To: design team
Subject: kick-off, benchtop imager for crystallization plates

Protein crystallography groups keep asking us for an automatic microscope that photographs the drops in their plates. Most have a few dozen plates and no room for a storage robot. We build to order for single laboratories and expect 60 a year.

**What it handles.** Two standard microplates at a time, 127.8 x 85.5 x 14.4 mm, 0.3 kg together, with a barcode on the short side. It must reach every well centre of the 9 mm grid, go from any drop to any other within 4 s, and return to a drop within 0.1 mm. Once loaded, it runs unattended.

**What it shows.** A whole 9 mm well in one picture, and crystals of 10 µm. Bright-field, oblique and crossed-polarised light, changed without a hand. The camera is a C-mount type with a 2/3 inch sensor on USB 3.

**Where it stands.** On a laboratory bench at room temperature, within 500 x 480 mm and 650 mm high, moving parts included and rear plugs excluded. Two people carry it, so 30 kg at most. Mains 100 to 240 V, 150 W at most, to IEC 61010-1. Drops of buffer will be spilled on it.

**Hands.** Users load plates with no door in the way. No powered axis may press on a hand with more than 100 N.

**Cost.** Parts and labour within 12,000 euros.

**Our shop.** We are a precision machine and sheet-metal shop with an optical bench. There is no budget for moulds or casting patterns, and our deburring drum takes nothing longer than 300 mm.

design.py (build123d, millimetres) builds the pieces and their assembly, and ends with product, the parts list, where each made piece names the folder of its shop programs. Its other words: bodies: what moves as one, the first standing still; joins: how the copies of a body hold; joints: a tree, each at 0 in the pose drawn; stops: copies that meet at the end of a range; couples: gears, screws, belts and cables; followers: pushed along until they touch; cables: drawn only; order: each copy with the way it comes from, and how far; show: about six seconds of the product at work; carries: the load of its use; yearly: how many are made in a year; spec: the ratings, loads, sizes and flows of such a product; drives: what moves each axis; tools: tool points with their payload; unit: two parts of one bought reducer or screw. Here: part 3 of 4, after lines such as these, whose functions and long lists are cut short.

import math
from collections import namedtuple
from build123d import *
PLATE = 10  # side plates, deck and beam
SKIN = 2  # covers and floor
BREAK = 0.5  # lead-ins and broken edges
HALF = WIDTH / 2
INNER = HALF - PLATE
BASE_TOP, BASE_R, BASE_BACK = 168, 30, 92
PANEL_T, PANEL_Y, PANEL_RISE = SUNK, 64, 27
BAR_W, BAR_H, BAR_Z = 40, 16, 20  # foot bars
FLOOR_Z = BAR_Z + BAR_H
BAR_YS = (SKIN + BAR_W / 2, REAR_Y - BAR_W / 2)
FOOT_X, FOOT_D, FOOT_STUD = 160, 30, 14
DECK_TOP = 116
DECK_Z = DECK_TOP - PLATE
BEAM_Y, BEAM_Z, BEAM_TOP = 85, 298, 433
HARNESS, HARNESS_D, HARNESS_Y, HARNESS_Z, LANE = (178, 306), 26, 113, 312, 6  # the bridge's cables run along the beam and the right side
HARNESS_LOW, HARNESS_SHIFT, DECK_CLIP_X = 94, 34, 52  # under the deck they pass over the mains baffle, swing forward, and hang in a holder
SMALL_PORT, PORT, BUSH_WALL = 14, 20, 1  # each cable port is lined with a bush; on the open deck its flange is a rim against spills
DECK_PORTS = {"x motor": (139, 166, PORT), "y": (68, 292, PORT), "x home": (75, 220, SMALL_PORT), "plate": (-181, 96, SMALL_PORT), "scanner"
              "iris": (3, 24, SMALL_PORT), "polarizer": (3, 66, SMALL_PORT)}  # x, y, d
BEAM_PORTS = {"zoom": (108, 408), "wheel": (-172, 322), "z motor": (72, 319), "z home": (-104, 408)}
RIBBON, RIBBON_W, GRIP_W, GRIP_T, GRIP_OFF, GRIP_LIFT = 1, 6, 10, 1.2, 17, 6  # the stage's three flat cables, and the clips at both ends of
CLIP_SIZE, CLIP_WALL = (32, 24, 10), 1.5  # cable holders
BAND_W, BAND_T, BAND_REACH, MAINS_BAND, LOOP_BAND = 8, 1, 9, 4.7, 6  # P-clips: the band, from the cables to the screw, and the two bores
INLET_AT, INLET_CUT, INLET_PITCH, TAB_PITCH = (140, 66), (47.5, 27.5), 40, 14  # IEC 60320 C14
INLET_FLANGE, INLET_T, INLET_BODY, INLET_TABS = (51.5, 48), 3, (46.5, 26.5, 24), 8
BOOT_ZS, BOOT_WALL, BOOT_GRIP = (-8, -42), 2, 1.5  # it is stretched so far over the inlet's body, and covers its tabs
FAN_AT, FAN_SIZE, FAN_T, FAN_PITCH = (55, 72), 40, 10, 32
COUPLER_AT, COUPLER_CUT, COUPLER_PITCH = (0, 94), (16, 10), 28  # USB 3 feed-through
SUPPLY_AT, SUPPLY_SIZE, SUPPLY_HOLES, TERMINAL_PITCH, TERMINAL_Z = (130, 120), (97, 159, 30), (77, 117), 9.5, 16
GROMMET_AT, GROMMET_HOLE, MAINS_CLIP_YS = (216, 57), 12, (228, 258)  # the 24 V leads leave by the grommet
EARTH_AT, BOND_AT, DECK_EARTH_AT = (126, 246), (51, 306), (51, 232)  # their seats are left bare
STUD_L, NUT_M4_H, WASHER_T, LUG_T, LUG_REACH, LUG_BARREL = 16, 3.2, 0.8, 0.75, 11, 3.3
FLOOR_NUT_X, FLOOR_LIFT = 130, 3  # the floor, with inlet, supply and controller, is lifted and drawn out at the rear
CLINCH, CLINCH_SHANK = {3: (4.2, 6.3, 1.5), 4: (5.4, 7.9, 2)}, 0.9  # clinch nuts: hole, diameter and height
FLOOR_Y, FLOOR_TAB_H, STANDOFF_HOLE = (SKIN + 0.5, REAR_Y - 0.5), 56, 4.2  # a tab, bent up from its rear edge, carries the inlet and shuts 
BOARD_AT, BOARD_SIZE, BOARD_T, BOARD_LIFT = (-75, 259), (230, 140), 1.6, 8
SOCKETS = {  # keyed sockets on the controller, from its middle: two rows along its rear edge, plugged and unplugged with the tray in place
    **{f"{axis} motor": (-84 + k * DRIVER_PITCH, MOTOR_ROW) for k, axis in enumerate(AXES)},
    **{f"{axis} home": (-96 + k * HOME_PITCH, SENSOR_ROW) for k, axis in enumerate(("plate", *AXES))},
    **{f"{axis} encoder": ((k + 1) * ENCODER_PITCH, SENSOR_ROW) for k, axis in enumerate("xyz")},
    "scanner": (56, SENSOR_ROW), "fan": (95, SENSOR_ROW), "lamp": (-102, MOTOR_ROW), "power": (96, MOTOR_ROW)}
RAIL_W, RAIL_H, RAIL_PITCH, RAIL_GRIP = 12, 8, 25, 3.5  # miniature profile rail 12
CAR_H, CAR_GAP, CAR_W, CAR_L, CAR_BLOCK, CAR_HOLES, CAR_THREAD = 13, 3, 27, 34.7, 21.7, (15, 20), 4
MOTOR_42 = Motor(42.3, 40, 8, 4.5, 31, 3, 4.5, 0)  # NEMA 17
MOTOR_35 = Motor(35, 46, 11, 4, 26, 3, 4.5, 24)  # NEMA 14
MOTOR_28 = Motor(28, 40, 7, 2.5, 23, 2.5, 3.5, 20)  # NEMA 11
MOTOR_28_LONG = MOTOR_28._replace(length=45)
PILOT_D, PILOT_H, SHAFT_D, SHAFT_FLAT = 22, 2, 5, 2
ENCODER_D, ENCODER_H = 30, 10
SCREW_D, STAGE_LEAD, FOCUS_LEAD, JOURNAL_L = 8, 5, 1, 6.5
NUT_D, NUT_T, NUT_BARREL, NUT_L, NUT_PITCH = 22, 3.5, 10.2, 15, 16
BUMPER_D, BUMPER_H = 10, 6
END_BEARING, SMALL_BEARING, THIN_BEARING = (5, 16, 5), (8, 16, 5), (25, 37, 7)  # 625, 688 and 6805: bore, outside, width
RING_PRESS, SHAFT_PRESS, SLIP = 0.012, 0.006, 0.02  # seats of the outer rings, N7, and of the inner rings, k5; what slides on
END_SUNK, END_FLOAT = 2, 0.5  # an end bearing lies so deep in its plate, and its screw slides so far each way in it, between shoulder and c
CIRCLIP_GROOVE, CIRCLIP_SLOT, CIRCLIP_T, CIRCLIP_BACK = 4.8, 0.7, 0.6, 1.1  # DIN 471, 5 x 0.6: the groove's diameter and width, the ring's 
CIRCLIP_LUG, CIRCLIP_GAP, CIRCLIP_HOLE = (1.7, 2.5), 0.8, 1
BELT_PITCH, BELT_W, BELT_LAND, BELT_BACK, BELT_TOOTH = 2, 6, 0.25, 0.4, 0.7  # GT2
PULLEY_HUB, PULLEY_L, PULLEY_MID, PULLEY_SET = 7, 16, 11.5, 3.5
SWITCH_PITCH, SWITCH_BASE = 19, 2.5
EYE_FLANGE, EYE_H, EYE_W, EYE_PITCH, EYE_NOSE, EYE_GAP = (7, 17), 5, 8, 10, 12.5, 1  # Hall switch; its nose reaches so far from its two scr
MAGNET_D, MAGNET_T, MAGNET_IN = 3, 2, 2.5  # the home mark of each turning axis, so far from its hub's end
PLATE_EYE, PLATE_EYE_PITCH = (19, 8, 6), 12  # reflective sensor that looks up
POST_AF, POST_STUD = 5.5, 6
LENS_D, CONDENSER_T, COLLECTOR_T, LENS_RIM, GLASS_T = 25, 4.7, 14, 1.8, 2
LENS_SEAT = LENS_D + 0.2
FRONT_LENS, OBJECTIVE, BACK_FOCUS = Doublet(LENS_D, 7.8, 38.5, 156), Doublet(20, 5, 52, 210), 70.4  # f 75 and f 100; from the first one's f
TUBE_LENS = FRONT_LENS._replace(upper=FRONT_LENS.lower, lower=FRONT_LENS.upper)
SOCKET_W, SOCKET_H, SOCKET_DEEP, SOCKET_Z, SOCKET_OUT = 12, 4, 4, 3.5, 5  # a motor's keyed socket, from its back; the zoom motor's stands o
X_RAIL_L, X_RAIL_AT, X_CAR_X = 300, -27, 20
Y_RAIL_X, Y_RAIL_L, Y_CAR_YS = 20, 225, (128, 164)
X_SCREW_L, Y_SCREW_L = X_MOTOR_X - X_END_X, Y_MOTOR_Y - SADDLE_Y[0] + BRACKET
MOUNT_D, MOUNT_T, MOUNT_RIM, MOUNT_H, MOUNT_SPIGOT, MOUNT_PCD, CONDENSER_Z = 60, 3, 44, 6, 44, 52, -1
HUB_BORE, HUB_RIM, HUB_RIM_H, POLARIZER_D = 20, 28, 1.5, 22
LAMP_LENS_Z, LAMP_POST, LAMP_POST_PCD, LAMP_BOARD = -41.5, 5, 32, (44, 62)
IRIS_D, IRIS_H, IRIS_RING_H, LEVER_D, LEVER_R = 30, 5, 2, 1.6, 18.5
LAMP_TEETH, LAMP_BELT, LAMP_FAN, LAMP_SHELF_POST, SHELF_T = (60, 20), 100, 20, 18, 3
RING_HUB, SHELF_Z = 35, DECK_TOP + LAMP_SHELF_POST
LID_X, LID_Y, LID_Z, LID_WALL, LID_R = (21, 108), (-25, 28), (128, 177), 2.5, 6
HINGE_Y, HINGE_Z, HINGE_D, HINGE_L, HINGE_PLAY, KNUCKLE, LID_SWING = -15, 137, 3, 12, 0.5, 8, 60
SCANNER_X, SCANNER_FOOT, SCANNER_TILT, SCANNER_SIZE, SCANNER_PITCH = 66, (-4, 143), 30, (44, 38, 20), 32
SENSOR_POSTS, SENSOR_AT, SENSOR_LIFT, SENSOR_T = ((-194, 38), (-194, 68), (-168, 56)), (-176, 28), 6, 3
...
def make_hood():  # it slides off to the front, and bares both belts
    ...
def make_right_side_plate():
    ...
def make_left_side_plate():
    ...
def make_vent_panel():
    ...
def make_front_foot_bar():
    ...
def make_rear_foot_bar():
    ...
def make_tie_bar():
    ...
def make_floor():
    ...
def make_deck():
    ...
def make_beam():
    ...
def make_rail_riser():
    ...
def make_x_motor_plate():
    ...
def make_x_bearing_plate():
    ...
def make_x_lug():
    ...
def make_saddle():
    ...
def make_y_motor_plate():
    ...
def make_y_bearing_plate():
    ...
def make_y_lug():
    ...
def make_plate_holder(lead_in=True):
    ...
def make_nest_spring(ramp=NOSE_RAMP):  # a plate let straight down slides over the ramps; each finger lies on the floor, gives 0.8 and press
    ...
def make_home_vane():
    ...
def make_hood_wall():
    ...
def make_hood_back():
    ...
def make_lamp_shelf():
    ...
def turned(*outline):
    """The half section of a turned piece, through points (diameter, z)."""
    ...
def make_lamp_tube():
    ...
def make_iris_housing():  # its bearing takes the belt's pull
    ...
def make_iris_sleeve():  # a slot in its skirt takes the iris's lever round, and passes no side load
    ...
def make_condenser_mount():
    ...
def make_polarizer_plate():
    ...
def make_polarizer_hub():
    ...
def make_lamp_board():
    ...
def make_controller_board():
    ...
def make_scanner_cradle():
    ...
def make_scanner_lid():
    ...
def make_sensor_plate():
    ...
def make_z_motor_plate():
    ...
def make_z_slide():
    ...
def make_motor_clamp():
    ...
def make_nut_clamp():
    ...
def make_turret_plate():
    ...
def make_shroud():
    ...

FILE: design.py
def make_objective_wheel():
    with BuildPart() as wheel:
        rod(WHEEL_D, 0, WHEEL_T)
        socket(SPINDLE_D, 0, WHEEL_T)
        with PolarLocations(WHEEL_OFF, PLACES):
            bore(WHEEL_CLEAR, 0, WHEEL_T)
            socket(OBJECTIVE.d + 0.2, 0, WHEEL_SEAT)
        with Locations((0, 0, WHEEL_T)), PolarLocations(DETENT_R, PLACES, DETENT_ANGLE - WHEEL_ANGLE + 180):
            Cone(0, DIMPLE, DIMPLE_DEEP, align=UNDER, mode=Mode.SUBTRACT)  # the detent's ball drops in here
        tapped(WHEEL, SPINDLE_SCREWS, through=WHEEL_T)
    return wheel.part


def spindle_section(stock=0):
    """stock: what is left on the bearing seat's diameter for grinding."""
    bearing, _, width = SMALL_BEARING
    seat, top, pilot, end = TURRET_TOP + BOSS_H - 2 * width - WHEEL_Z, SPINDLE_TOP - WHEEL_Z, SPINDLE_D - SLIP, bearing - SLIP
    return [(0, -SPINDLE_HEAD_T), (SPINDLE_HEAD, -SPINDLE_HEAD_T), (SPINDLE_HEAD, 0), (pilot, 0), (pilot, seat - 0.3), (pilot - 0.6, seat), (bearing + SHAFT_PRESS + stock, seat),
            (bearing + SHAFT_PRESS + stock, seat + 2 * width), (end, seat + 2 * width + BREAK), (end, top - BREAK), (end - 2 * BREAK, top), (0, top)]


def make_wheel_spindle():
    with BuildPart() as spindle:
        revolve(turned(*spindle_section()))
        clearance(WHEEL, SPINDLE_SCREWS)
    return spindle.part


def make_wheel_shelf():
    with BuildPart() as shelf:
        with BuildSketch():
            span((WHEEL_POSTS[0][0] - 5, MOTOR_28.side / 2 + 1), (-MOTOR_28.side / 2 - 1, WHEEL_POSTS[1][1] + 6), 4)
            Circle(PILOT_D / 2 + 0.3, mode=Mode.SUBTRACT)
            take_up(WHEEL_POSTS, WHEEL_MOTOR_ANGLE)
        extrude(amount=SHELF_T)
        clearance(WHEEL_SHELF, WHEEL_MOTOR_SCREWS)
    return shelf.part


def make_lower_tube():
    socket, top, lens = (z - TURRET_TOP for z in (ZOOM_ZS[0] - 1, ZOOM_ZS[1] - ZOOM_COLLAR, FRONT_LENS_Z))
    low, spigot, nose = -TUBE_SPIGOT_H, TUBE_SPIGOT - SLIP, ZOOM_NOSE + 0.4
    with BuildPart() as tube:
        revolve(turned((LENS_SEAT + 2 * BREAK, low), (spigot - 2 * BREAK, low), (spigot, low + BREAK), (spigot, 0), (TUBE_FLANGE, 0), (TUBE_FLANGE, TUBE_FLANGE_T), (TUBE_FOOT, TUBE_FLANGE_T),
                       (TUBE_FOOT, TUBE_FOOT_H - BREAK), (TUBE_FOOT - 2 * BREAK, TUBE_FOOT_H), (TUBE_D, TUBE_FOOT_H), (TUBE_D, top - BREAK), (TUBE_D - 2 * BREAK, top),
                       (nose + 2 * BREAK, top), (nose, top - BREAK), (nose, socket), (TUBE_BORE, socket), (TUBE_BORE, lens), (LENS_SEAT, lens), (LENS_SEAT, low + BREAK)))
        block((-TUBE_FLANGE, TUBE_FLANGE), (TUBE_FLAT, TUBE_FLANGE), (0, TUBE_FLANGE_T), Mode.SUBTRACT)
        with Locations(facing((0, 0, SIGHT_Z - TURRET_TOP), (*polar(1, PORT_COVER_ANGLE), 0))):
            bore(SIGHT_D, 0, TUBE_D)
        clearance(TUBE, TUBE_SCREWS)
        tapped(TUBE, PORT_SCREW, through=TUBE_D / 2)
    return tube.part


def make_port_cover():
    thick, wide, high = PORT_COVER
    with BuildPart() as cover:
        with BuildSketch():
            span((TUBE_D / 4, TUBE_D / 2 + thick), (-wide / 2, wide / 2), 1.5)
            Circle(TUBE_D / 2, mode=Mode.SUBTRACT)
        extrude(amount=high)
        clearance(TUBE_COVER, PORT_SCREW)
    return cover.part


def make_adapter_tube():
    lens, step, socket, top = (z - ZOOM_ZS[3] for z in (TUBE_LENS_Z, ADAPTER_STEP, NECK_Z - NECK_ROOM, ADAPTER_TOP))
    with BuildPart() as tube:
        revolve(turned((ZOOM_BORE, lens), (LENS_SEAT, lens), (LENS_SEAT, BREAK - ADAPTER_NOSE), (LENS_SEAT + 2 * BREAK, -ADAPTER_NOSE), (ADAPTER_THREAD - 2 * BREAK, -ADAPTER_NOSE), (ADAPTER_THREAD, BREAK - ADAPTER_NOSE),
                       (ADAPTER_THREAD, -RELIEF_W), (ADAPTER_THREAD - RELIEF, -RELIEF_W), (ADAPTER_THREAD - RELIEF, 0),
                       (ZOOM_D, 0), (ZOOM_D, step - 1), (ZOOM_D - 2, step), (ADAPTER_D, step), (ADAPTER_D, top - BREAK), (ADAPTER_D - 2 * BREAK, top),
                       (NECK_D + 0.1 + 2 * BREAK, top), (NECK_D + 0.1, top - BREAK), (NECK_D + 0.1, socket), (ZOOM_BORE, socket)))
        with Locations(*[ADAPTER.inverse() * seat for seat in THUMBS]):
            bore(3, -THUMB_L - 1, 0)
        with Locations(ADAPTER.inverse() * LOCK):
            bore(3, -LOCK_L - 1, 0)
    return tube.part


def make_camera_coupler():
    top = CAMERA_Z - NECK_Z
    with BuildPart() as coupler:
        revolve(turned((HUB_BORE, 0), (NECK_D - 2 * BREAK, 0), (NECK_D, BREAK), (NECK_D, top), (C_MOUNT - RELIEF, top), (C_MOUNT - RELIEF, top + RELIEF_W), (C_MOUNT, top + RELIEF_W),
                       (C_MOUNT, top + C_LENGTH - BREAK), (C_MOUNT - 2 * BREAK, top + C_LENGTH), (HUB_BORE, top + C_LENGTH)))
    return coupler.part


def spur_outline(teeth):
    """Involute teeth of 20 degrees, the first on x."""
    pitch = MODULE * teeth / 2
    base, root, tip = pitch * math.cos(math.radians(20)), pitch - 1.25 * MODULE, pitch + MODULE
    roll = lambda r: math.sqrt(max(r * r / base**2 - 1, 0)) - math.acos(min(base / r, 1))
    half = lambda r: math.degrees((math.pi * MODULE / 2 - BACKLASH) / (2 * pitch) + roll(pitch) - roll(r))
    with BuildSketch() as outline:
        with BuildLine():
            for k in range(teeth):
                at = 360 * k / teeth
                for s in SIDES:
                    ThreePointArc(*[polar(r, at + s * half(r)) for r in (root, pitch, tip)])
                Line(polar(tip, at - half(tip)), polar(tip, at + half(tip)))
                Line(polar(root, at + half(root)), polar(root, at + 360 / teeth - half(root)))
        make_face()
    return outline.sketch


def spur_gear(teeth, hub, hole):
    with BuildPart() as gear:
        extrude(spur_outline(teeth), GEAR_W, dir=UP)
        rod(hub, GEAR_W, GEAR_W + GEAR_HUB_H)
        socket(hole, GEAR_W + GEAR_HUB_H, 0)
        with Locations(facing((0, 0, GEAR_W + GEAR_HUB_H / 2), RIGHT)):
            bore(3, 0, hub)
    return gear.part


def make_zoom_gear():
    with BuildPart() as gear:
        add(spur_gear(GEAR_TEETH, GEAR_HUB, GEAR_BORE))
        with Locations(GEAR_MAGNET):
            bore(MAGNET_D + 0.1, 0, MAGNET_T + 1)
    return gear.part


def make_zoom_pinion():
    return spur_gear(PINION_TEETH, PINION_HUB, SHAFT_D)


# ---------------------------------------------------------------- bought parts
def make_screw(piece):
    kind, d, length = next((r.kind, r.d, r.length) for r in ROWS if r.piece == piece)
    key = {2.5: 2, 3: 2.5, 4: 3, 5: 4}[d] if kind == CAP else {2.5: 1.5, 3: 2, 4: 2.5}[d] if kind != SET else 1.5
    top = {CAP: d, BUTTON: 0.55 * d}.get(kind, 0)
    with BuildPart() as screw:
        if kind == POST:
            rod(d, -POST_STUD, 0)
            with BuildSketch():
                RegularPolygon(POST_AF / 2, 6, major_radius=False)
            extrude(amount=length)
            bore(d, length - min(length - 1, 7), length)
            return screw.part
        rod(d, -length, 0)
        chamfer(screw.edges().sort_by(Axis.Z)[0], 0.12 * d)
        if kind == CAP:
            rod(HEAD[d], 0, top)
        if kind == BUTTON:
            revolve(turned((0, 0), (1.9 * d, 0), (1.9 * d, 0.2 * top), (1.5 * d, 0.7 * top), (0.85 * d, top), (0, top)))
        if kind == FLAT:
            Cone(d / 2, 1.12 * d, 0.62 * d, align=UNDER)
        with BuildSketch(Plane.XY.offset(top)):
            RegularPolygon(key / 2, 6, major_radius=False)
        extrude(amount=-0.45 * d, mode=Mode.SUBTRACT)
    return screw.part


def make_ring(inside, outside, z0, z1):
    with BuildPart() as ring:
        rod(outside, z0, z1)
        if inside:
            bore(inside, z0, z1)
    return ring.part


def make_race(bearing, outer):
    inside, outside, width = bearing
    wall = 0.32 * (outside - inside)
    return make_ring(inside + wall + 0.2, outside, 0, width) if outer else make_ring(inside, inside + wall, 0, width)


def make_nut(d, high):
    with BuildPart() as nut:
        with BuildSketch():
            RegularPolygon(HEAD[d] / 2, 6, major_radius=False)
            Circle(d / 2, mode=Mode.SUBTRACT)
        extrude(amount=high)
    return nut.part


def make_pin(d, length):
    with BuildPart() as pin:
        rod(d, 0, length)
        chamfer(pin.edges().filter_by(GeomType.CIRCLE), d / 10)
    return pin.part


def make_toothed_washer():  # drawn as clamped
    with BuildPart() as washer:
        add(make_ring(4.3, 8, 0, WASHER_T))
        with PolarLocations(4, 11):
            Box(1.8, 0.5, WASHER_T, align=ON, mode=Mode.SUBTRACT)
    return washer.part


def make_ring_terminal():
    with BuildPart() as terminal:
        with BuildSketch():
            Circle(8 / 2)
            span((0, 7), (-1.4, 1.4))
            Circle(4.3 / 2, mode=Mode.SUBTRACT)
        extrude(amount=LUG_T)
        with Locations(facing((0, 0, LUG_BARREL / 2), RIGHT)):
            rod(LUG_BARREL, 6.2, LUG_REACH)
            bore(LUG_BARREL - 2 * LUG_T, 7, LUG_REACH)
    return terminal.part


def make_clinch_nut(d):
    hole, across, high = CLINCH[d]
    with BuildPart() as nut:
        rod(across, 0, high)
        rod(hole, -CLINCH_SHANK, 0)
        bore(d, -CLINCH_SHANK, high)
    return nut.part


def make_grooved_pin():  # its ridges, 3.2 across, bite into the hole
    with BuildPart() as pin:
        revolve(turned((0, -HINGE_L), (HINGE_D - 0.6, -HINGE_L), (HINGE_D, 0.9 - HINGE_L), (HINGE_D, 0), (5.2, 0), (4.6, 1), (2.6, 1.7), (0, 1.8)))
    return pin.part


def rail_section(play):
    half, waist = RAIL_W / 2 + play, RAIL_W / 2 - 1 + play
    side = [(half, -play), (half, 0.45 * RAIL_H), (waist, 0.58 * RAIL_H), (waist, 0.68 * RAIL_H), (half, 0.8 * RAIL_H), (half, RAIL_H + play)]
    with BuildSketch(Plane.YZ) as section:
        Polygon(*side, *[(-y, z) for y, z in reversed(side)], align=None)
    return section.sketch


def make_rail(length):
    with BuildPart() as rail:
        extrude(rail_section(0), length / 2, both=True)
        with Locations(*[(x, 0, RAIL_H) for x in along_rail(length)]):
            CounterBoreHole(3.5 / 2, 6 / 2, RAIL_H - RAIL_GRIP)
    return rail.part

def make_carriage():
    with BuildPart() as carriage:
        with Locations((0, 0, CAR_GAP)):
            Box(CAR_BLOCK, CAR_W, CAR_H - CAR_GAP, align=ON)
            Box(CAR_L, CAR_W - 0.8, CAR_H - CAR_GAP - 0.5, align=ON)  # end caps and wipers
        extrude(rail_section(0.05), CAR_L, both=True, mode=Mode.SUBTRACT)
        with Locations(*grid(*CAR_HOLES)):
            bore(3, CAR_H - CAR_THREAD, CAR_H)
    return carriage.part


def motor_slice(motor, z0, z1):
    with BuildPart() as piece:
        block((-motor.side / 2, motor.side / 2), (-motor.side / 2, motor.side / 2), (z0, z1))
        chamfer(piece.edges().filter_by(Axis.Z), motor.corner)
    return piece.part


def motor_socket(motor, out, mode=Mode.ADD):
    block((-SOCKET_W / 2, SOCKET_W / 2), (-out - motor.side / 2, SOCKET_DEEP - motor.side / 2), [SOCKET_Z - motor.length + s * SOCKET_H / 2 for s in SIDES], mode)


def make_motor(motor):
    """The end caps; the flange lies on z = 0, the shaft points to +z, the leads plug in at -y."""
    with BuildPart() as caps:
        add([motor_slice(motor, -motor.cap, 0), motor_slice(motor, -motor.length, motor.cap - motor.length)])
        rod(PILOT_D, 0, PILOT_H)
        bore((SHAFT_D if motor.shaft else SCREW_D) + 0.1, 1 - motor.cap, PILOT_H)
        with Locations(*grid(motor.pitch, motor.pitch)):
            bore(motor.thread, -motor.deep, 0)
        motor_socket(motor, 0, Mode.SUBTRACT)
    return caps.part


def make_socket(motor):  # with its plug in it
    with BuildPart() as housing:
        motor_socket(motor, SOCKET_OUT)
    return housing.part


def make_stator(motor):
    return motor_slice(motor, motor.cap - motor.length, -motor.cap)


def make_encoder():
    with BuildPart() as encoder:
        rod(ENCODER_D, -MOTOR_42.length - ENCODER_H, -MOTOR_42.length)
        block((-9, 9), (-MOTOR_42.side / 2, 0), (-MOTOR_42.length - ENCODER_H, -MOTOR_42.length))
        block((-6, 6), (-MOTOR_42.side / 2, 4 - MOTOR_42.side / 2), [-MOTOR_42.length - ENCODER_H / 2 + s * 2 for s in SIDES], Mode.SUBTRACT)  # keyed socket
    return encoder.part


def make_shaft(motor):
    with BuildPart() as shaft:
        rod(SHAFT_D, 1.2 - motor.cap, motor.shaft)
        block((SHAFT_FLAT, SHAFT_D), (-SHAFT_D, SHAFT_D), (PILOT_H + 2, motor.shaft), Mode.SUBTRACT)
    return shaft.part


def make_lead_screw(length):
    with BuildPart() as screw:
        rod(SCREW_D, 1.2 - MOTOR_42.cap, length - JOURNAL_L)
        rod(END_BEARING[0], 0, length)
        chamfer(screw.edges().group_by(Axis.Z)[-1], BREAK)
    return screw.part


def make_stage_screw(length):  # its oiled journal slides into the end bearing by hand, so no force goes through the motor
    journal, _, width = END_BEARING
    groove = length - END_SUNK + END_FLOAT
    with BuildPart() as screw:
        rod(SCREW_D, 1.2 - MOTOR_42.cap, length - END_SUNK - width - END_FLOAT)
        rod(journal - SLIP, 0, length)
        chamfer(screw.edges().group_by(Axis.Z)[-1], BREAK)
        bore(journal, groove, groove + CIRCLIP_SLOT)
        rod(CIRCLIP_GROOVE, groove, groove + CIRCLIP_SLOT)
    return screw.part


def make_circlip():  # drawn sprung into its groove
    inner, (wide, high) = CIRCLIP_GROOVE / 2, CIRCLIP_LUG
    across = (CIRCLIP_GAP + wide) / 2
    with BuildPart() as ring:
        with BuildSketch() as flat:
            with Locations((0, 0.2 * CIRCLIP_BACK)):
                Circle(inner + 0.8 * CIRCLIP_BACK)
            with Locations(*[(s * across, -0.6 * inner) for s in SIDES]):
                Rectangle(wide, inner + high, align=(Align.CENTER, Align.MAX))
            Circle(inner + high, mode=Mode.INTERSECT)
            Circle(inner, mode=Mode.SUBTRACT)
            Rectangle(CIRCLIP_GAP, inner + 2 * high, align=(Align.CENTER, Align.MAX), mode=Mode.SUBTRACT)
            fillet(flat.vertices(), 0.15 * CIRCLIP_BACK)
            with Locations(*[(s * across, -math.sqrt((inner + high - CIRCLIP_HOLE) ** 2 - across**2)) for s in SIDES]):
                Circle(CIRCLIP_HOLE / 2, mode=Mode.SUBTRACT)  # for the pliers
        extrude(amount=CIRCLIP_T)
    return ring.part


def make_lead_nut(hole=3):
    with BuildPart() as nut:
        rod(NUT_D, -NUT_T, 0)
        rod(NUT_BARREL, -NUT_T - 1.5, NUT_L - NUT_T - 1.5)
        bore(SCREW_D + 0.1, -NUT_L, NUT_L)
        with PolarLocations(NUT_PITCH / 2, 2):
            bore(hole, -NUT_T, 0)
    return nut.part


def make_pulley(teeth, hole, hub, flanged=True, marked=False):
    tips = 2 * (pitch_r(teeth) - BELT_LAND)
    with BuildPart() as pulley:
        rod(tips, PULLEY_HUB + 1, PULLEY_L - 1)
        with PolarLocations(tips / 2 - 0.2, teeth):
            bore(1.3, PULLEY_HUB + 1, PULLEY_L - 1)
        rod(hub, 0, PULLEY_HUB)
        for z in (PULLEY_HUB, PULLEY_L - 1):
            rod(tips + 3.6 * flanged, z, z + 1)
        if not flanged:
            rod(hole + 2.4, PULLEY_L, PULLEY_L + 1)  # this collar bears on the inner ring
        bore(hole, 0, PULLEY_L + 1)
        with Locations(facing((0, 0, PULLEY_SET), RIGHT)):
            bore(3, 0, hub)
        if marked:
            with Locations(magnet_seat(hub)):
                bore(MAGNET_D + 0.1, 0, MAGNET_T + 1)
    return pulley.part


def make_knob():
    with BuildPart() as knob:
        rod(KNOB_D, 0, KNOB_H)
        with PolarLocations(KNOB_D / 2, 18, 10):
            bore(0.8, 0, KNOB_H)
        bore(END_BEARING[0], 0, KNOB_H)
        with Locations(facing((0, 0, PULLEY_SET), RIGHT)):
            bore(3, 0, KNOB_D)
    return knob.part


def make_belt(pulleys, teeth):
    """An endless toothed belt round a big pulley at the origin and a small one on x."""
    big, small = map(pitch_r, pulleys)
    centres = belt_span(pulleys, teeth)
    slant = math.asin((big - small) / centres)
    wrap, run, length = big * (math.pi / 2 + slant), centres * math.cos(slant), teeth * BELT_PITCH

    def point(s, inward):  # s along the pitch line, from the back of the big pulley
        side, s = (1, s) if s <= length / 2 else (-1, length - s)
        if s <= wrap:
            x, y = polar(big - inward, 180 - math.degrees(s / big))
        elif s <= wrap + run:
            x, y = polar(s - wrap, -math.degrees(slant), polar(big - inward, 90 - math.degrees(slant)))
        else:
            x, y = polar(small - inward, math.degrees((length / 2 - s) / small), (centres, 0))
        return x, side * y

    tooth = ((-0.58, BELT_LAND), (-0.3, BELT_LAND + BELT_TOOTH), (0.3, BELT_LAND + BELT_TOOTH), (0.58, BELT_LAND))
    with BuildPart() as belt:
        with BuildSketch():
            add(hull(((0, 0), big + BELT_BACK), ((centres, 0), small + BELT_BACK)))
            Polygon(*[point((k * BELT_PITCH + s) % length, inward) for k in range(teeth) for s, inward in tooth][::-1], align=None, mode=Mode.SUBTRACT)
        extrude(amount=BELT_W / 2, both=True)
    return belt.part


def make_lens(thick):  # plano-convex; an asphere is drawn as an arc
    with BuildPart() as lens:
        with BuildSketch(Plane.XZ):
            with BuildLine():
                Polyline((0, thick), (0, 0), (LENS_D / 2, 0), (LENS_D / 2, LENS_RIM))
                TangentArc((0, thick), (LENS_D / 2, LENS_RIM), tangent=(1, 0))
            make_face()
        revolve()
    return lens.part


def make_doublet(lens, stop):  # it hangs with its upper face against the edge of a bore; crown and flint as one
    top, rim = sag(lens.upper, stop), lens.d / 2
    with BuildPart() as doublet:
        with BuildSketch(Plane.XZ):
            with BuildLine():
                upper = TangentArc((0, top), (rim, top - sag(lens.upper, lens.d)), tangent=(1, 0))
                lower = TangentArc((0, top - lens.thick), (rim, top - lens.thick + sag(lens.lower, lens.d)), tangent=(1, 0))
                for end in (0, 1):
                    Line(upper @ end, lower @ end)
            make_face()
        revolve()
    return doublet.part


def make_iris():
    with BuildPart() as iris:
        rod(IRIS_D, 0, IRIS_H - IRIS_RING_H)
        rod(IRIS_D - 6, 0, IRIS_H)
        bore(HUB_BORE, 0, 2)
        bore(12, 2, 2.5)  # the blades, half open
        bore(HUB_BORE, 2.5, IRIS_H)
    return iris.part


def make_iris_lever():
    with BuildPart() as lever:
        rod(IRIS_D, IRIS_H - IRIS_RING_H + 0.05, IRIS_H)
        with Locations(facing((0, 0, IRIS_H - IRIS_RING_H / 2), RIGHT)):
            rod(LEVER_D, 0, LEVER_R)
        bore(IRIS_D - 6 + 0.1, 0, IRIS_H)
    return lever.part


def make_zoom_lens():
    _, ring, rings, top = (z - ZOOM_ZS[0] for z in ZOOM_ZS)
    with BuildPart() as lens:
        rod(ZOOM_NOSE, 0, top)
        rod(ZOOM_NOSE + 4, ring - ZOOM_COLLAR, ring)
        rod(ZOOM_D, LOW_CLAMP_Z - ZOOM_ZS[0], top)
        for z in (rings, (rings + top) / 2 + 1):
            rod(ZOOM_RINGS, z, z + (top - rings) / 2 - 1)
        bore(ZOOM_BORE, 0, top)
        bore(ADAPTER_THREAD, top - 7, top)
    return lens.part


def make_camera():
    length, width, height = CAMERA_SIZE
    with BuildPart() as camera:
        Box(length, width, height, align=ON)
        chamfer(camera.edges().filter_by(Axis.Z), 1.5)
        bore(C_MOUNT, 0, C_LENGTH + 1)
        bore(HUB_BORE, 0, C_SENSOR)
        with Locations(*[facing((s * length / 2, y, 7), (s, 0, 0)) for s in SIDES for y in (-7, 7)]):
            bore(3, -3, 0)
        block((-6, 14), (-6, 6), (height, height + PLUG_H))  # the cable's angled plug
    return camera.part


def make_plunger():
    with BuildPart() as plunger:
        rod(4, 0, 9)
        bore(BALL_D + 0.1, 0, 4)
        block((-2, 2), (-0.3, 0.3), (8.3, 9), Mode.SUBTRACT)
    return plunger.part


def make_ball():
    with BuildPart() as ball:
        Sphere(BALL_D / 2)
    return ball.part


def make_thumb_screw(head, high, length):
    with BuildPart() as screw:
        rod(head, high / 2, high)
        with PolarLocations(head / 2, 18):
            bore(0.8, high / 2, high)
        rod(head / 2, 0, high / 2)
        rod(3, -length, 0)
    return screw.part


def make_slot_switch():
    with BuildPart() as switch:
        Box(SWITCH_PITCH + 7, 7, SWITCH_BASE, align=ON)
        Box(7, 12, 11, align=ON)
        block((-4, 4), (-2, 2), (3.5, 11), Mode.SUBTRACT)
        with GridLocations(SWITCH_PITCH, 1, 2, 1):
            bore(CLEAR[3], 0, SWITCH_BASE)
    return switch.part


def make_eye():
    with BuildPart() as eye:
        with BuildSketch():
            RectangleRounded(*EYE_FLANGE, 2)
            span((0, EYE_NOSE), (-EYE_W / 2, EYE_W / 2))
            with GridLocations(1, EYE_PITCH, 1, 2):
                Circle(CLEAR[3] / 2, mode=Mode.SUBTRACT)
        extrude(amount=EYE_H)
    return eye.part


def make_plate_sensor():
    with BuildPart() as sensor:
        Box(*PLATE_EYE, align=ON)
        bore(4, PLATE_EYE[2] - 0.5, PLATE_EYE[2])  # window
        clearance(PLATE_EYE_AT, PLATE_EYE_SCREWS)
    return sensor.part


def make_scanner():
    width, length, height = SCANNER_SIZE
    with BuildPart() as scanner:
        Box(width, length, height, align=ON)
        fillet(scanner.edges().filter_by(Axis.Z), 3)
        block((-15, 15), (length / 2 - 1, length / 2), (5, height - 4), Mode.SUBTRACT)  # window
        clearance(SCANNER, SCANNER_SCREWS)
    return scanner.part


def make_supply():
    width, length, height = SUPPLY_SIZE
    with BuildPart() as supply:
        Box(width, length, height, align=ON)
        block((-width / 2, width / 2), (length / 2 - 17, length / 2), (TERMINAL_Z, height), Mode.SUBTRACT)  # the terminals' step
        with Locations((0, length / 2 - 8, TERMINAL_Z)), GridLocations(TERMINAL_PITCH, 1, 7, 1):
            rod(6, 0, 2)
        with Locations((0, -8, height)), GridLocations(8, 1, 10, 1):
            Box(3, 110, 2, mode=Mode.SUBTRACT)
        with Locations(*grid(*SUPPLY_HOLES)):
            bore(3, 0, 3)
    return supply.part


def make_terminal_cover():
    half, back = 3.5 * TERMINAL_PITCH, SUPPLY_SIZE[1] / 2
    with BuildPart() as cover:
        block((-half - 1, half + 1), (back - 17, back), (TERMINAL_Z, TERMINAL_Z + 8))
        block((-half, half), (back - 17, back), (TERMINAL_Z, TERMINAL_Z + 7), Mode.SUBTRACT)
    return cover.part


def make_inlet():
    with BuildPart() as inlet:
        Box(*INLET_FLANGE, INLET_T, align=ON)
        Box(*INLET_BODY, align=UNDER)
        block((-21, -4), (-12, 12), (-14, 3), Mode.SUBTRACT)
        with Locations((-12, -7), (-12, 7), (-16, 0)):
            Box(4, 2, 14, align=UNDER)
        block((8, 20), (-10, 10), (3, 6))  # rocker
        with Locations((0, 0, -INLET_BODY[2])), GridLocations(TAB_PITCH, 1, 3, 1):
            Box(0.8, 4.8, INLET_TABS, align=UNDER)
        clearance(INLET, INLET_SCREWS)
    return inlet.part


def make_inlet_boot():
    (mouth, end), inside = BOOT_ZS, [size - BOOT_GRIP for size in INLET_BODY[:2]]
    with BuildPart() as boot:
        with BuildSketch(Plane.XY.offset(end)):
            RectangleRounded(*[size + 2 * BOOT_WALL for size in inside], BOOT_WALL)
            SlotCenterToCenter(2 * TAB_PITCH, 4, mode=Mode.SUBTRACT)  # the three wires leave here
        extrude(amount=mouth - end)
        with BuildSketch(Plane.XY.offset(mouth)):
            Rectangle(*inside)
        extrude(amount=end + BOOT_WALL - mouth, mode=Mode.SUBTRACT)
    return boot.part


def make_grommet():  # its small lip is pulled through the hole
    with BuildPart() as grommet:
        rod(GROMMET_HOLE + 4, 0, SKIN)
        rod(GROMMET_HOLE + 1.6, -2 * SKIN, -SKIN)
        fillet(grommet.edges().filter_by(GeomType.CIRCLE), 0.4)
        rod(GROMMET_HOLE, -SKIN, 0)
        bore(GROMMET_HOLE - 4, -2 * SKIN, SKIN)
    return grommet.part


def make_fan():
    with BuildPart() as fan:
        Box(FAN_SIZE, FAN_SIZE, FAN_T, align=UNDER)
        bore(FAN_SIZE - 2, -FAN_T, 0)
        rod(18, -FAN_T + 1, -1)
        with Locations((0, 0, -FAN_T / 2)), PolarLocations(14, 7):
            Box(11, 9, 0.8, rotation=(35, 0, 0))  # frame and rotor as one
        clearance(FAN, FAN_SCREWS)
    return fan.part


def make_feed_through():
    with BuildPart() as coupler:
        Box(COUPLER_PITCH + 8, 12, 8, align=UNDER)
        Box(COUPLER_CUT[0] + 2, 12, 26, align=UNDER)
        block((-6.3, 6.3), (-2.6, 2.6), (-9, 0), Mode.SUBTRACT)
        with GridLocations(COUPLER_PITCH, 1, 2, 1):
            bore(3, -8, 0)
    return coupler.part


def make_cable_holder():  # drawn shut, without its catch
    high, wide, long = CLIP_SIZE
    with BuildPart() as holder:
        with BuildSketch(Plane.YZ):
            span((-wide / 2, wide / 2), (0, high), 3)
            span((CLIP_WALL - wide / 2, wide / 2 - CLIP_WALL), (CLIP_WALL, high - CLIP_WALL), 3 - CLIP_WALL, Mode.SUBTRACT)
        extrude(amount=long / 2, both=True)
        Box(2 * long, wide, CLIP_WALL, align=ON)
    return holder.part


def make_bush(d):
    with BuildPart() as bush:
        rod(d, -PLATE, 0)
        rod(d + 4, 0, BUSH_WALL)
        bore(d - 2 * BUSH_WALL, -PLATE, BUSH_WALL)
    return bush.part


def make_flat_clip():  # drawn closed, its legs as one
    half, high = 1.5 * RIBBON_W + 0.5, 2 * GRIP_T + RIBBON
    with BuildPart() as clip:
        with BuildSketch(Plane.XZ):
            span((-half - GRIP_T, GRIP_OFF + GRIP_W / 2), (0, high), 1)
            span((-half, half), (GRIP_T, GRIP_T + RIBBON), mode=Mode.SUBTRACT)
        extrude(amount=GRIP_W / 2, both=True)
        with Locations((GRIP_OFF, 0)):
            bore(4.4, 0, high)
    return clip.part


def make_p_clip(d):  # drawn closed, its legs as one
    with BuildPart() as clip:
        with BuildSketch(Plane.XZ):
            span((0, BAND_REACH + BAND_W / 2), (0, 2 * BAND_T))
            with Locations((0, BAND_T + d / 2)):
                Circle(d / 2 + BAND_T)
                Circle(d / 2, mode=Mode.SUBTRACT)
        extrude(amount=BAND_W / 2, both=True)
        with Locations((BAND_REACH, 0)):
            bore(CLEAR[3], 0, 2 * BAND_T)
    return clip.part


def make_foot():
    with BuildPart() as foot:
        Cone(FOOT_D / 2 - 2.5, FOOT_D / 2, BAR_Z - 2, align=ON)
    return foot.part


def make_foot_stud():
    with BuildPart() as stud:
        rod(FOOT_D, BAR_Z - 2, BAR_Z)
        rod(8, BAR_Z, BAR_Z + FOOT_STUD)
    return stud.part


def screws(piece):
    shape = make_screw(piece)
    return [seat * shape for r in ROWS if r.piece == piece for seat in r.seats]


def pins(pin):
    shape = make_pin(pin.d, pin.length)
    return [seat * Pos(0, 0, r.out - pin.length) * shape for r in PINS if r.pin == pin for seat in r.seats]


def copies(shape, *places):
    return [place * shape for place in places]


def stack(place, z, *layers):
    """What lies on an earth stud, from z outward, as pieces and their places; a number stands for a ring terminal that points at that angle."""
    laid = []
    for layer in layers:
        piece, turn = (layer, 0) if layer in LAYERS else (LUG, layer)
        laid.append((piece, place * Pos(0, 0, z) * Rot(0, 0, turn)))
        z += LAYERS[piece]
    return laid


FEET = [Pos(s * FOOT_X, y, 0) for y in BAR_YS for s in SIDES]
PLUNGER = OPTIC * Pos(*DETENT, WHEEL_Z + WHEEL_T + DETENT_GAP)
BALL_Z = WHEEL_Z + WHEEL_T - DIMPLE_DEEP + BALL_D / 2 / math.sin(math.radians(DIMPLE_ANGLE / 2)) + 0.02
SENSOR_SEATS = [Pos(x, y, BASE_TOP) for x, y in SENSOR_POSTS]
CLIPS = [facing((INNER, 200, HARNESS_Z), LEFT, BACK), facing((INNER, HARNESS[1], 255), LEFT, UP), facing((INNER, HARNESS[1], 160), LEFT, UP),
         facing((150, BEAM_Y + PLATE, HARNESS_Z), BACK, RIGHT), facing((DECK_CLIP_X, HARNESS[1] - HARNESS_SHIFT, DECK_Z), DOWN, RIGHT)]
STUDS = [Pos(*at, FLOOR_Z) for at in (EARTH_AT, BOND_AT)]
LAYERS = {"Toothed washer": WASHER_T, "Ring terminal": LUG_T, "Nut M4": NUT_M4_H}
WASHER, LUG, NUT = LAYERS
# On the first stud the inlet's earth has a nut of its own, and the supply's lies under a second one. The second stud, reached from the rear, takes the deck's bond.
EARTHS = [stack(STUDS[0], SKIN, WASHER, 90, WASHER, NUT, -90, WASHER, NUT), stack(STUDS[1], SKIN, WASHER, -90, WASHER, NUT), stack(DECK_EARTH, 0, WASHER, 0, WASHER)]
EARTH_SEATS = {piece: [place for laid in EARTHS for name, place in laid if name == piece] for piece in LAYERS}
DECK_BUSHES = {d: [facing((x, y, DECK_TOP), UP) if y > BASE_BACK else facing((x, y, DECK_Z), DOWN) for x, y, size in (*DECK_PORTS.values(), (*HARNESS, HARNESS_D)) if size == d]
               for d in (SMALL_PORT, PORT, HARNESS_D)}
BEAM_BUSHES = [facing((x, BEAM_Y + PLATE, z), BACK) for x, z in BEAM_PORTS.values()]
HINGE_PINS = [HINGE * facing((x + s * HINGE_PLAY, 0, 0), (s, 0, 0)) for x, s in zip(LID_X, SIDES)]

if __name__ == "__main__":
    assembly = Compound(children=[
        SIDE * make_right_side_plate(),  # Right side plate-1
        SIDE.inverse() * make_left_side_plate(),  # Left side plate-1
        *copies(make_vent_panel(), Pos(HALF - PANEL_T, 0, 0), Pos(-HALF, 0, 0)),  # Vent panel
        HERE * make_base_cover(),  # Base cover-1
        HERE * make_bridge_cover(),  # Bridge cover-1
        REAR * make_rear_cover(),  # Rear cover-1
        FLOOR * make_floor(),  # Floor-1
        BARS[0] * make_front_foot_bar(),  # Front foot bar-1

        BARS[1] * make_rear_foot_bar(),  # Rear foot bar-1
        *copies(make_foot(), *FEET),  # Foot
        *copies(make_foot_stud(), *FEET),  # Foot stud
        *copies(make_tie_bar(), *TIE_BARS),  # Tie bar
        DECK * make_deck(),  # Deck-1
        BEAM * make_beam(),  # Beam-1
        *pins(DOWEL),  # Dowel
        *pins(LOCATING_PIN),  # Locating pin
        *pins(GUIDE_PIN),  # Guide pin
        SUPPLY * make_supply(),  # Power supply-1
        SUPPLY * make_terminal_cover(),  # Terminal cover-1
        BAFFLE * make_mains_baffle(),  # Mains baffle-1
        GROMMET * make_grommet(),  # Grommet-1
        *copies(make_p_clip(MAINS_BAND), *MAINS_CLIPS),  # Mains clip
        BOARD * make_controller_board(),  # Controller board-1
        *copies(make_ring(3, STANDOFF_HOLE, 0, BOARD_LIFT), *STANDOFFS),  # Clinch standoff
        *copies(make_ring(0, 4, 0, STUD_L), *STUDS),  # Earth stud
        *copies(make_toothed_washer(), *EARTH_SEATS[WASHER]),  # Toothed washer
        *copies(make_ring_terminal(), *EARTH_SEATS[LUG]),  # Ring terminal
        *copies(make_clinch_nut(4), *[Pos(s * FLOOR_NUT_X, y, FLOOR_Z + SKIN) for y in BAR_YS for s in SIDES]),  # Clinch nut
        *copies(make_clinch_nut(3), *[seat * Pos(0, 0, -INLET_SCREWS.grip) * Rot(180, 0, 0) for seat in INLET_SCREWS.seats]),  # Inlet nut
        *copies(make_nut(4, NUT_M4_H), *EARTH_SEATS[NUT], *STOP_NUTS, *[seat * Pos(0, 0, -PLATE - NUT_M4_H) for seat in SPARE_SCREWS.seats]),  # Nut M4
        *copies(make_nut(3, 4), *[seat * Pos(0, 0, -r.grip) * Rot(180, 0, 0) for r in (FAN_SCREWS, BAFFLE_SCREWS) for seat in r.seats]),  # Lock nut M3
        INLET * make_inlet(),  # Mains inlet-1
        INLET * make_inlet_boot(),  # Inlet boot-1
        FAN * make_fan(),  # Fan-1
        COUPLER * make_feed_through(),  # Camera socket-1
        *copies(make_cable_holder(), *CLIPS),  # Cable holder
        *copies(make_bush(SMALL_PORT), *DECK_BUSHES[SMALL_PORT]),  # Small bush
        *copies(make_bush(PORT), *DECK_BUSHES[PORT], *BEAM_BUSHES),  # Cable bush
        *copies(make_bush(HARNESS_D), *DECK_BUSHES[HARNESS_D]),  # Harness bush
        *copies(make_flat_clip(), *GRIPS),  # Cable clip
        CLIP_SPACER * make_ring(4.3, 8, 0, GRIP_LIFT),  # Clip spacer-1
        *copies(make_p_clip(LOOP_BAND), *COLUMN_CLIPS, *BEAM_CLIPS),  # Loop clip

        *copies(make_rail_riser(), *RISERS),  # Rail riser
        *copies(make_rail(X_RAIL_L), *X_RAILS),  # X rail
        *copies(make_carriage(), *X_CARS),  # X carriage
        X_MOTOR * make_x_motor_plate(),  # X motor plate-1
        X_END * make_x_bearing_plate(),  # X bearing plate-1
        X_DRIVE * make_motor(MOTOR_42),  # X motor-1
        X_DRIVE * make_stator(MOTOR_42),  # X stator-1
        X_DRIVE * make_encoder(),  # X encoder-1
        X_DRIVE * make_stage_screw(X_SCREW_L),  # X lead screw-1
        X_NUT * make_lead_nut(),  # X nut-1
        X_LUG * make_x_lug(),  # X lug-1
        SADDLE * make_saddle(),  # Saddle-1
        *copies(make_rail(Y_RAIL_L), *Y_RAILS),  # Y rail
        *copies(make_carriage(), *Y_CARS),  # Y carriage
        Y_MOTOR * make_y_motor_plate(),  # Y motor plate-1
        Y_END * make_y_bearing_plate(),  # Y bearing plate-1
        Y_DRIVE * make_motor(MOTOR_42),  # Y motor-1
        Y_DRIVE * make_stator(MOTOR_42),  # Y stator-1
        Y_DRIVE * make_encoder(),  # Y encoder-1
        Y_DRIVE * make_stage_screw(Y_SCREW_L),  # Y lead screw-1
        Y_NUT * make_lead_nut(),  # Y nut-1
        Y_LUG * make_y_lug(),  # Y lug-1
        HOLDER * make_plate_holder(),  # Plate holder-1
        *copies(make_nest_spring(), *SPRINGS),  # Nest spring
        *copies(make_ring(0, BUMPER_D, 0, BUMPER_H), *BUMPERS),  # Bumper
        *copies(make_race(END_BEARING, True), *END_BEARINGS),  # End outer ring
        *copies(make_race(END_BEARING, False), *END_BEARINGS),  # End inner ring
        *copies(make_circlip(), *CIRCLIPS),  # Circlip
        *copies(make_slot_switch(), X_SWITCH, Y_SWITCH, Z_SWITCH),  # Home switch
        *copies(make_home_vane(), X_VANE, Y_VANE, Z_VANE),  # Home vane

        *copies(make_hood_wall(), *WALLS),  # Hood wall
        HOOD * make_hood(),  # Hood-1
        HOOD_BACK * make_hood_back(),  # Hood back-1
        HOOD * make_condenser_mount(),  # Condenser mount-1
        LAMP * make_lamp_tube(),  # Lamp tube-1
        LAMP * Pos(0, 0, LAMP_LENS_Z) * make_lens(COLLECTOR_T),  # Collector lens-1
        HOOD * Pos(0, 0, CONDENSER_Z) * make_lens(CONDENSER_T),  # Condenser lens-1
        LED_BOARD * make_lamp_board(),  # Lamp board-1
        IRIS * make_iris(),  # Iris-1
        IRIS * make_iris_lever(),  # Iris lever-1
        LAMP * make_iris_sleeve(),  # Iris sleeve-1
        LAMP * make_iris_housing(),  # Iris housing-1
        POLARIZER_PLATE * make_polarizer_plate(),  # Polarizer plate-1
        *copies(make_race(THIN_BEARING, True), *THIN_BEARINGS),  # Thin outer ring
        *copies(make_race(THIN_BEARING, False), *THIN_BEARINGS),  # Thin inner ring
        POLARIZER * make_polarizer_hub(),  # Polarizer hub-1
        POLARIZER * Pos(0, 0, THIN_BEARING[2] + HUB_RIM_H) * make_ring(0, POLARIZER_D, -GLASS_T, 0),  # Polarizer-1
        SHELF * make_lamp_shelf(),  # Lamp shelf-1
        *copies(make_motor(MOTOR_28), *LAMP_MOTORS),  # Small motor
        *copies(make_stator(MOTOR_28), *LAMP_MOTORS),  # Small stator
        *copies(make_shaft(MOTOR_28), *[shaft_for(motor, stage.small) for motor, stage in zip(LAMP_MOTORS, (IRIS_STAGE, POLARIZER_STAGE))]),  # Small shaft
        *copies(make_pulley(LAMP_TEETH[0], THIN_BEARING[0], RING_HUB, marked=True), IRIS_STAGE.big, POLARIZER_STAGE.big),  # Ring pulley
        *copies(make_pulley(LAMP_TEETH[1], SHAFT_D, 16), IRIS_STAGE.small, POLARIZER_STAGE.small),  # Motor pulley
        *copies(make_belt(LAMP_TEETH, LAMP_BELT), IRIS_STAGE.belt, POLARIZER_STAGE.belt),  # Lamp belt
        *copies(make_eye(), IRIS_EYE_AT, POLARIZER_EYE_AT, ZOOM_EYE_AT, WHEEL_EYE_AT),  # Home sensor
        *copies(make_ring(0, MAGNET_D, 0, MAGNET_T), *MAGNETS),  # Home magnet

        HINGE * make_scanner_cradle(),  # Scanner cradle-1
        HINGE * make_scanner_lid(),  # Scanner lid-1
        SCANNER * make_scanner(),  # Barcode scanner-1
        *copies(make_ring(3, 4, -4, 0), *seats(SCANNER_SCREWS, HERE, SCANNER_SCREWS.grip)),  # Insert
        *copies(make_grooved_pin(), *HINGE_PINS),  # Hinge pin
        SENSOR_PLATE * make_sensor_plate(),  # Sensor plate-1
        *copies(make_ring(3.2, 8, 0, SENSOR_LIFT), *SENSOR_SEATS),  # Spacer
        *copies(make_thumb_screw(12, 7.5, 16), *[seat * Pos(0, 0, SENSOR_LIFT + SENSOR_T) for seat in SENSOR_SEATS]),  # Knurled screw
        PLATE_EYE_AT * make_plate_sensor(),  # Plate sensor-1

        *copies(make_rail(Z_RAIL_L), *Z_RAILS),  # Z rail
        *copies(make_carriage(), *Z_CARS),  # Z carriage
        Z_BRACKET * make_z_motor_plate(),  # Z motor plate-1
        Z_DRIVE * make_motor(MOTOR_42),  # Z motor-1
        Z_DRIVE * make_stator(MOTOR_42),  # Z stator-1
        Z_DRIVE * make_encoder(),  # Z encoder-1
        Z_DRIVE * make_lead_screw(Z_SCREW_L),  # Z lead screw-1
        Z_NUT * make_lead_nut(GUIDE_HOLE),  # Z nut-1
        KNOB * make_knob(),  # Z knob-1
        Z_STOP * Pos(0, 0, Z_MOTOR_Z + Z_STOP_L) * make_ring(0, 4, -Z_STOP_L, 0),  # Stop rod-1
        SLIDE * make_z_slide(),  # Z slide-1
        LOW_CLAMP * make_motor_clamp(),  # Motor clamp-1
        HIGH_CLAMP * make_nut_clamp(),  # Nut clamp-1
        ZOOM * make_zoom_lens(),  # Zoom lens-1
        OPTIC * make_ring(ZOOM_NOSE + 0.1, ZOOM_D, ZOOM_ZS[1] + 0.05, LOW_CLAMP_Z - 0.05),  # Zoom ring-1
        GEAR * make_zoom_gear(),  # Zoom gear-1
        PINION * make_zoom_pinion(),  # Zoom pinion-1
        ZOOM_MOTOR * make_motor(MOTOR_35),  # Zoom motor-1
        ZOOM_MOTOR * make_stator(MOTOR_35),  # Zoom stator-1
        ZOOM_MOTOR * make_socket(MOTOR_35),  # Zoom socket-1
        shaft_for(ZOOM_MOTOR, PINION) * make_shaft(MOTOR_35),  # Zoom shaft-1
        ADAPTER * make_adapter_tube(),  # Adapter tube-1
        OPTIC * Pos(0, 0, TUBE_LENS_Z) * make_doublet(TUBE_LENS, ZOOM_BORE),  # Tube lens-1
        NECK * make_camera_coupler(),  # Camera coupler-1
        *copies(make_thumb_screw(9, 6, THUMB_L), *THUMBS),  # Thumb screw
        LOCK * make_thumb_screw(6, 4, LOCK_L),  # Lock screw-1
        CAMERA * make_camera(),  # Camera-1
        TUBE * make_lower_tube(),  # Lower tube-1
        TUBE_COVER * make_port_cover(),  # Port cover-1
        OPTIC * Pos(0, 0, FRONT_LENS_Z) * make_doublet(FRONT_LENS, TUBE_BORE),  # Front lens-1
        TURRET * make_turret_plate(),  # Turret plate-1
        TURRET * make_shroud(),  # Shroud-1
        WHEEL * make_objective_wheel(),  # Objective wheel-1
        WHEEL * make_wheel_spindle(),  # Wheel spindle-1
        WHEEL_SEATS[1] * make_doublet(OBJECTIVE, WHEEL_CLEAR),  # Objective-1
        WHEEL_SEATS[2] * make_ring(0, OBJECTIVE.d, -GLASS_T, 0),  # Analyser-1
        PLUNGER * make_plunger(),  # Detent-1
        OPTIC * Pos(*DETENT, BALL_Z) * make_ball(),  # Detent ball-1
        *copies(make_race(SMALL_BEARING, True), *SMALL_BEARINGS),  # Small outer ring
        *copies(make_race(SMALL_BEARING, False), *SMALL_BEARINGS),  # Small inner ring
        WHEEL_SHELF * make_wheel_shelf(),  # Wheel shelf-1
        WHEEL_DRIVE * make_motor(MOTOR_28_LONG),  # Wheel motor-1
        WHEEL_DRIVE * make_stator(MOTOR_28_LONG),  # Wheel stator-1
        shaft_for(WHEEL_DRIVE, WHEEL_STAGE.small) * make_shaft(MOTOR_28_LONG),  # Wheel shaft-1
        WHEEL_STAGE.big * make_pulley(WHEEL_TEETH[0], SMALL_BEARING[0], WHEEL_HUB, flanged=False, marked=True),  # Wheel pulley-1
        WHEEL_STAGE.small * make_pulley(WHEEL_TEETH[1], SHAFT_D, 13),  # Wheel motor pulley-1
        WHEEL_STAGE.belt * make_belt(WHEEL_TEETH, WHEEL_BELT),  # Wheel belt-1

        *screws("Button screw M2.5x5"),  # Button screw M2.5x5
        *screws("Button screw M2.5x6"),  # Button screw M2.5x6
        *screws("Button screw M3x4"),  # Button screw M3x4
        *screws("Button screw M3x5"),  # Button screw M3x5
        *screws("Button screw M3x6"),  # Button screw M3x6
        *screws("Button screw M3x8"),  # Button screw M3x8
        *screws("Button screw M3x10"),  # Button screw M3x10
        *screws("Button screw M3x16"),  # Button screw M3x16
        *screws("Button screw M3x25"),  # Button screw M3x25
        *screws("Button screw M4x10"),  # Button screw M4x10
        *screws("Button screw M4x16"),  # Button screw M4x16
        *screws("Cap screw M3x6"),  # Cap screw M3x6
        *screws("Cap screw M3x8"),  # Cap screw M3x8
        *screws("Cap screw M3x10"),  # Cap screw M3x10
        *screws("Cap screw M3x12"),  # Cap screw M3x12
        *screws("Cap screw M3x16"),  # Cap screw M3x16
        *screws("Cap screw M3x20"),  # Cap screw M3x20
        *screws("Cap screw M4x20"),  # Cap screw M4x20
        *screws("Cap screw M5x20"),  # Cap screw M5x20
        *screws("Flat screw M3x12"),  # Flat screw M3x12
        *screws("Flat screw M4x20"),  # Flat screw M4x20
        *screws("Set screw M3x4"),  # Set screw M3x4
        *screws("Set screw M3x5"),  # Set screw M3x5
        *screws("Set screw M3x6"),  # Set screw M3x6
        *screws("Set screw M3x8"),  # Set screw M3x8
        *screws("Standoff M3x5"),  # Standoff M3x5
        *screws("Standoff M3x10"),  # Standoff M3x10
        *screws("Standoff M3x15"),  # Standoff M3x15
        *screws("Standoff M3x18"),  # Standoff M3x18
        *screws("Standoff M3x20"),  # Standoff M3x20
        *screws("Standoff M3x30"),  # Standoff M3x30
        *screws("Standoff M3x50"),  # Standoff M3x50
    ])


# ---------------------------------------------------------------- product
def made(name, finish, material="aluminium 6061-T6", **more):
    return {name: {"folder": name.lower().replace(" ", "_"), "material": material, "finish": finish, **more}}


def sold(name, material, finish, grams, *threads, **more):
    return {"bought": name, "material": material, "finish": finish, "grams": grams, **({"threads": list(threads)} if threads else {}), **more}


def thread(d, z0, z1, male=False, at=(0, 0), pitch=None):
    return {"male": male, "d": d, "pitch": pitch or PITCH[d], "from": [*at, z0], "to": [*at, z1]}


def motor_pieces(prefix, name, motor, grams, caps="black paint"):
    holes = [thread(motor.thread, 0, -motor.deep, at=at) for at in grid(motor.pitch, motor.pitch)]
    return {f"{prefix} motor": sold(name, "die-cast aluminium", caps, round(0.2 * grams), *holes), f"{prefix} stator": sold(name, "laminated steel", "black paint", round(0.8 * grams))}


def axis_pieces(axis, rail, screw, lead, nut_screws=2, end=""):
    guide = f"profile rail and carriages miniature 12, standard, {rail} long, 2.84 kN"
    drive = f"lead screw stepper motor 17 x 40, 0.42 N m, 1.7 A, coated screw 8 x {lead}, {screw:g} long with a journal of {END_BEARING[0]}{end}, preloaded nut, 1000-line encoder"
    return {f"{axis} rail": sold(guide, "bearing steel", "ground steel", round(0.65 * rail)),
            f"{axis} carriage": sold(guide, "bearing steel", "ground steel", 34, *[thread(3, CAR_H, CAR_H - CAR_THREAD, at=at) for at in grid(*CAR_HOLES)]),
            **motor_pieces(axis, drive, MOTOR_42, 275), f"{axis} encoder": sold(drive, "plastic", "black plastic", 15),
            f"{axis} lead screw": sold(drive, "stainless steel 304", "#3a3b3f paint", round(0.35 * screw)),
            f"{axis} nut": sold(drive, "brass", "brass", 14, *[thread(3, 0, -NUT_T, at=at) for at in circle_of(NUT_PITCH, nut_screws)])}


def grub(hole, hub):
    return {"male": False, "d": 3, "pitch": PITCH[3], "from": [hole / 2, 0, PULLEY_SET], "to": [hub / 2, 0, PULLEY_SET]}


def pulley(teeth, hole, hub, grams, finish="aluminium", option=""):
    return sold(f"toothed pulley GT2, {teeth} teeth for a 6 mm belt, bore {hole}, hub {hub}, one set screw{option}", "aluminium 6061", finish, grams, grub(hole, hub))


def fastener(r):
    if r.kind == POST:
        return sold(f"hexagon standoff M3 x {r.length}, male and female", "mild steel", "blackened steel", round(0.2 * r.length + 0.3, 1),
                    thread(3, 0, -POST_STUD, True), thread(3, r.length, r.length - min(r.length - 1, 7)))
    return {"bought": f"{STANDARD[r.kind]} M{r.d}x{r.length}", "finish": "stainless steel"}


def each(piece, count, first=1):
    return [f"{piece}-{k}" for k in range(first, first + count)]


def one(*pieces):
    return [f"{piece}-1" for piece in pieces]


def put(what, way=UP, travel=60, **more):
    return {"put": [what] if isinstance(what, str) else what, "from": [round(v, 6) for v in way], "travel": travel, **more}


def driven(*rows):
    """The steps that put in rows of screws, each along its axis."""
    steps = {}
    for k, r in enumerate(rows):
        for seat, name in zip(r.seats, r.names):
            way = tuple(round(v, 6) + 0 for v in seat.z_axis.direction)
            steps.setdefault((k, way), put([], way, (POST_STUD if r.kind == POST else r.length) + 5))["put"].append(name)
    return list(steps.values())


def from_side(way, *rows):
    return [step for step in driven(*rows) if step["from"] == list(way)]


def pinned(*rows):
    return [put(r.names, r.seats[0].z_axis.direction, r.pin.length + 5) for r in rows]


def stacked(k):
    """The steps that lay washers, terminals and nuts on an earth stud."""
    return [put(f"{piece}-{EARTH_SEATS[piece].index(place) + 1}", place.z_axis.direction, STUD_L + 4) for piece, place in EARTHS[k]]


def magnet(k):
    return put(f"Home magnet-{k}", MAGNETS[k - 1].z_axis.direction, 10)


def group(name, *steps):
    return {"group": name, "steps": list(steps)}


def bearing(kind, k=1):
    return [f"{kind} outer ring-{k}", f"{kind} inner ring-{k}"]


def small_motor(k):
    return [f"Small {part}-{k}" for part in ("motor", "stator", "shaft")]


def lead_drive(axis):
    return one(*[f"{axis} {part}" for part in ("motor", "stator", "encoder", "lead screw", "nut")])


def hinge(name, on, place, axis=UP, **more):
    return {"name": name, "type": "hinge", "on": on, "moves": name, "at": list(place.position), "axis": list(axis), **more}


def slide(name, on, moves, place, axis, limits, now=0):
    return {"name": name, "type": "slide", "on": on, "moves": moves, "at": list(place.position), "axis": list(axis), "range": [v - now for v in limits]}


def spot(place, x=0, y=0, z=0):
    return tuple((place * Pos(x, y, z)).position)


def lead(place, at, out, length):
    """Where a lead leaves its part, and its first corner."""
    return spot(place, *at), spot(place, *(Vector(at) + Vector(out) * length))


def motor_lead(place, motor, length=14, out=-SOCKET_DEEP):
    return lead(place, (0, -out - motor.side / 2, SOCKET_Z - motor.length), FRONT, length - out)


def encoder_lead(place, length=14):
    return lead(place, (0, 4 - MOTOR_42.side / 2, -MOTOR_42.length - ENCODER_H / 2), FRONT, length + 4)


def eye_lead(place, length=10):
    return lead(place, (-EYE_FLANGE[0] / 2, 0, EYE_H / 2), LEFT, length)


def below(way, z):
    """The way goes on, straight up or down to that height."""
    return *way, (*way[-1][:2], z)


def to_board(name, z):
    x, y, top = spot(BOARD, *SOCKETS[name], BOARD_T)
    return (x, y, z), (x, y, top)


def harness(way, across, high, name=None):
    """From behind the beam, along the right side, down through the deck and on to that socket from the front, in one of nine lanes."""
    x, y, level, z = HARNESS[0] + across * LANE, HARNESS[1] + high * LANE, HARNESS_Z + high * LANE, HARNESS_LOW - across * LANE
    behind, before = HARNESS_Y - across * LANE, y - HARNESS_SHIFT
    end = to_board(name, z) if name else [spot(COUPLER, z=-26)]
    return "frame", *way, (130, behind, level), (x, behind, level), (x, y, level), (x, y, z), (125, y, z), (85, before, z), (end[0][0], before, z), *end


def through_beam(port, dx=0, dz=0, before=12):
    x, z = BEAM_PORTS[port]
    return (x + dx, BEAM_Y - before, z + dz), (x + dx, BEAM_Y + PLATE + 14, z + dz)

def stage_loop(way, lane, name, z):
    """A flat cable through the clip under the Y motor, round the rolling bend, and through the deck's clip and port.
    The bend, of 15 thicknesses' radius, rolls half as far as the stage: of the 149 that lie straight between the clips, the upper run keeps 10 at the left end of X, the lower 36 at the right."""
    x, y = DECK_PORTS["y"][0], DECK_PORTS["y"][1] + lane * RIBBON_W
    (upper, _, high), (lower, _, low) = (spot(clip, z=GRIP_T + RIBBON / 2) for clip in GRIPS)
    turn, mouth = upper - GRIP_W / 2 - LOOP_RUN - LOOP_R, lower - GRIP_W / 2
    return cable(RIBBON, "grey plastic", ("saddle", *below(way, high), *[(way[-1][0], y, high)] * (abs(way[-1][1] - y) > 0.01), (upper, y, high)),
                 ("saddle", (upper - GRIP_W, y, high), (turn, y, high), (turn, y, low), (turn + LOOP_R + 1, y, low)),
                 ("frame", (mouth, y, low), (x, y, low), (x, y, z), (to_board(name, z)[0][0], y, z), *to_board(name, z)), loop=LOOP_R)


def focus_loop(k, lane, d, finish, way, bend_z, name, across, high):
    """Along its way on the column, into the clip at that height, round the rolling bend, and through the beam's clip and port. The wheel's bend, k = 0, stands like an arch; the zoom's hangs."""
    (near, y, start), (far, _, end) = (spot(clips[k], z=BAND_T + LOOP_BAND / 2) for clips in (COLUMN_CLIPS, BEAM_CLIPS))
    up = -SIDES[k]
    y, port = y + lane * LOOP_BAND / 4, BEAM_PORTS[name.split()[0]][1] + up * lane * LOOP_BAND / 3
    level = (end, start)[k] + up * (BAND_W / 2 + ROLL_RUN)
    turn = level + up * ROLL_R
    return cable(d, finish, ("column", *way, (near, y, bend_z), (near, y, start + up * BAND_W / 2)),
                 (("column", "frame")[k], (near, y, level - up), (near, y, turn), (far, y, turn), (far, y, level - up)),
                 harness(((far, y, end + up * BAND_W / 2), (far, y, port), (far + across * LANE / 3, HARNESS_Y - across * LANE, port)), across, high, name), loop=ROLL_R)


def terminal(k):
    return SUPPLY_AT[0] + (k - 3) * TERMINAL_PITCH, SUPPLY_AT[1] + SUPPLY_SIZE[1] / 2 - 8, FLOOR_Z + SKIN + TERMINAL_Z + 2 + WIRE / 2


def to_terminal(k, length=22):
    x, y, z = terminal(k)
    return (x, y + length, z), (x, y, z)
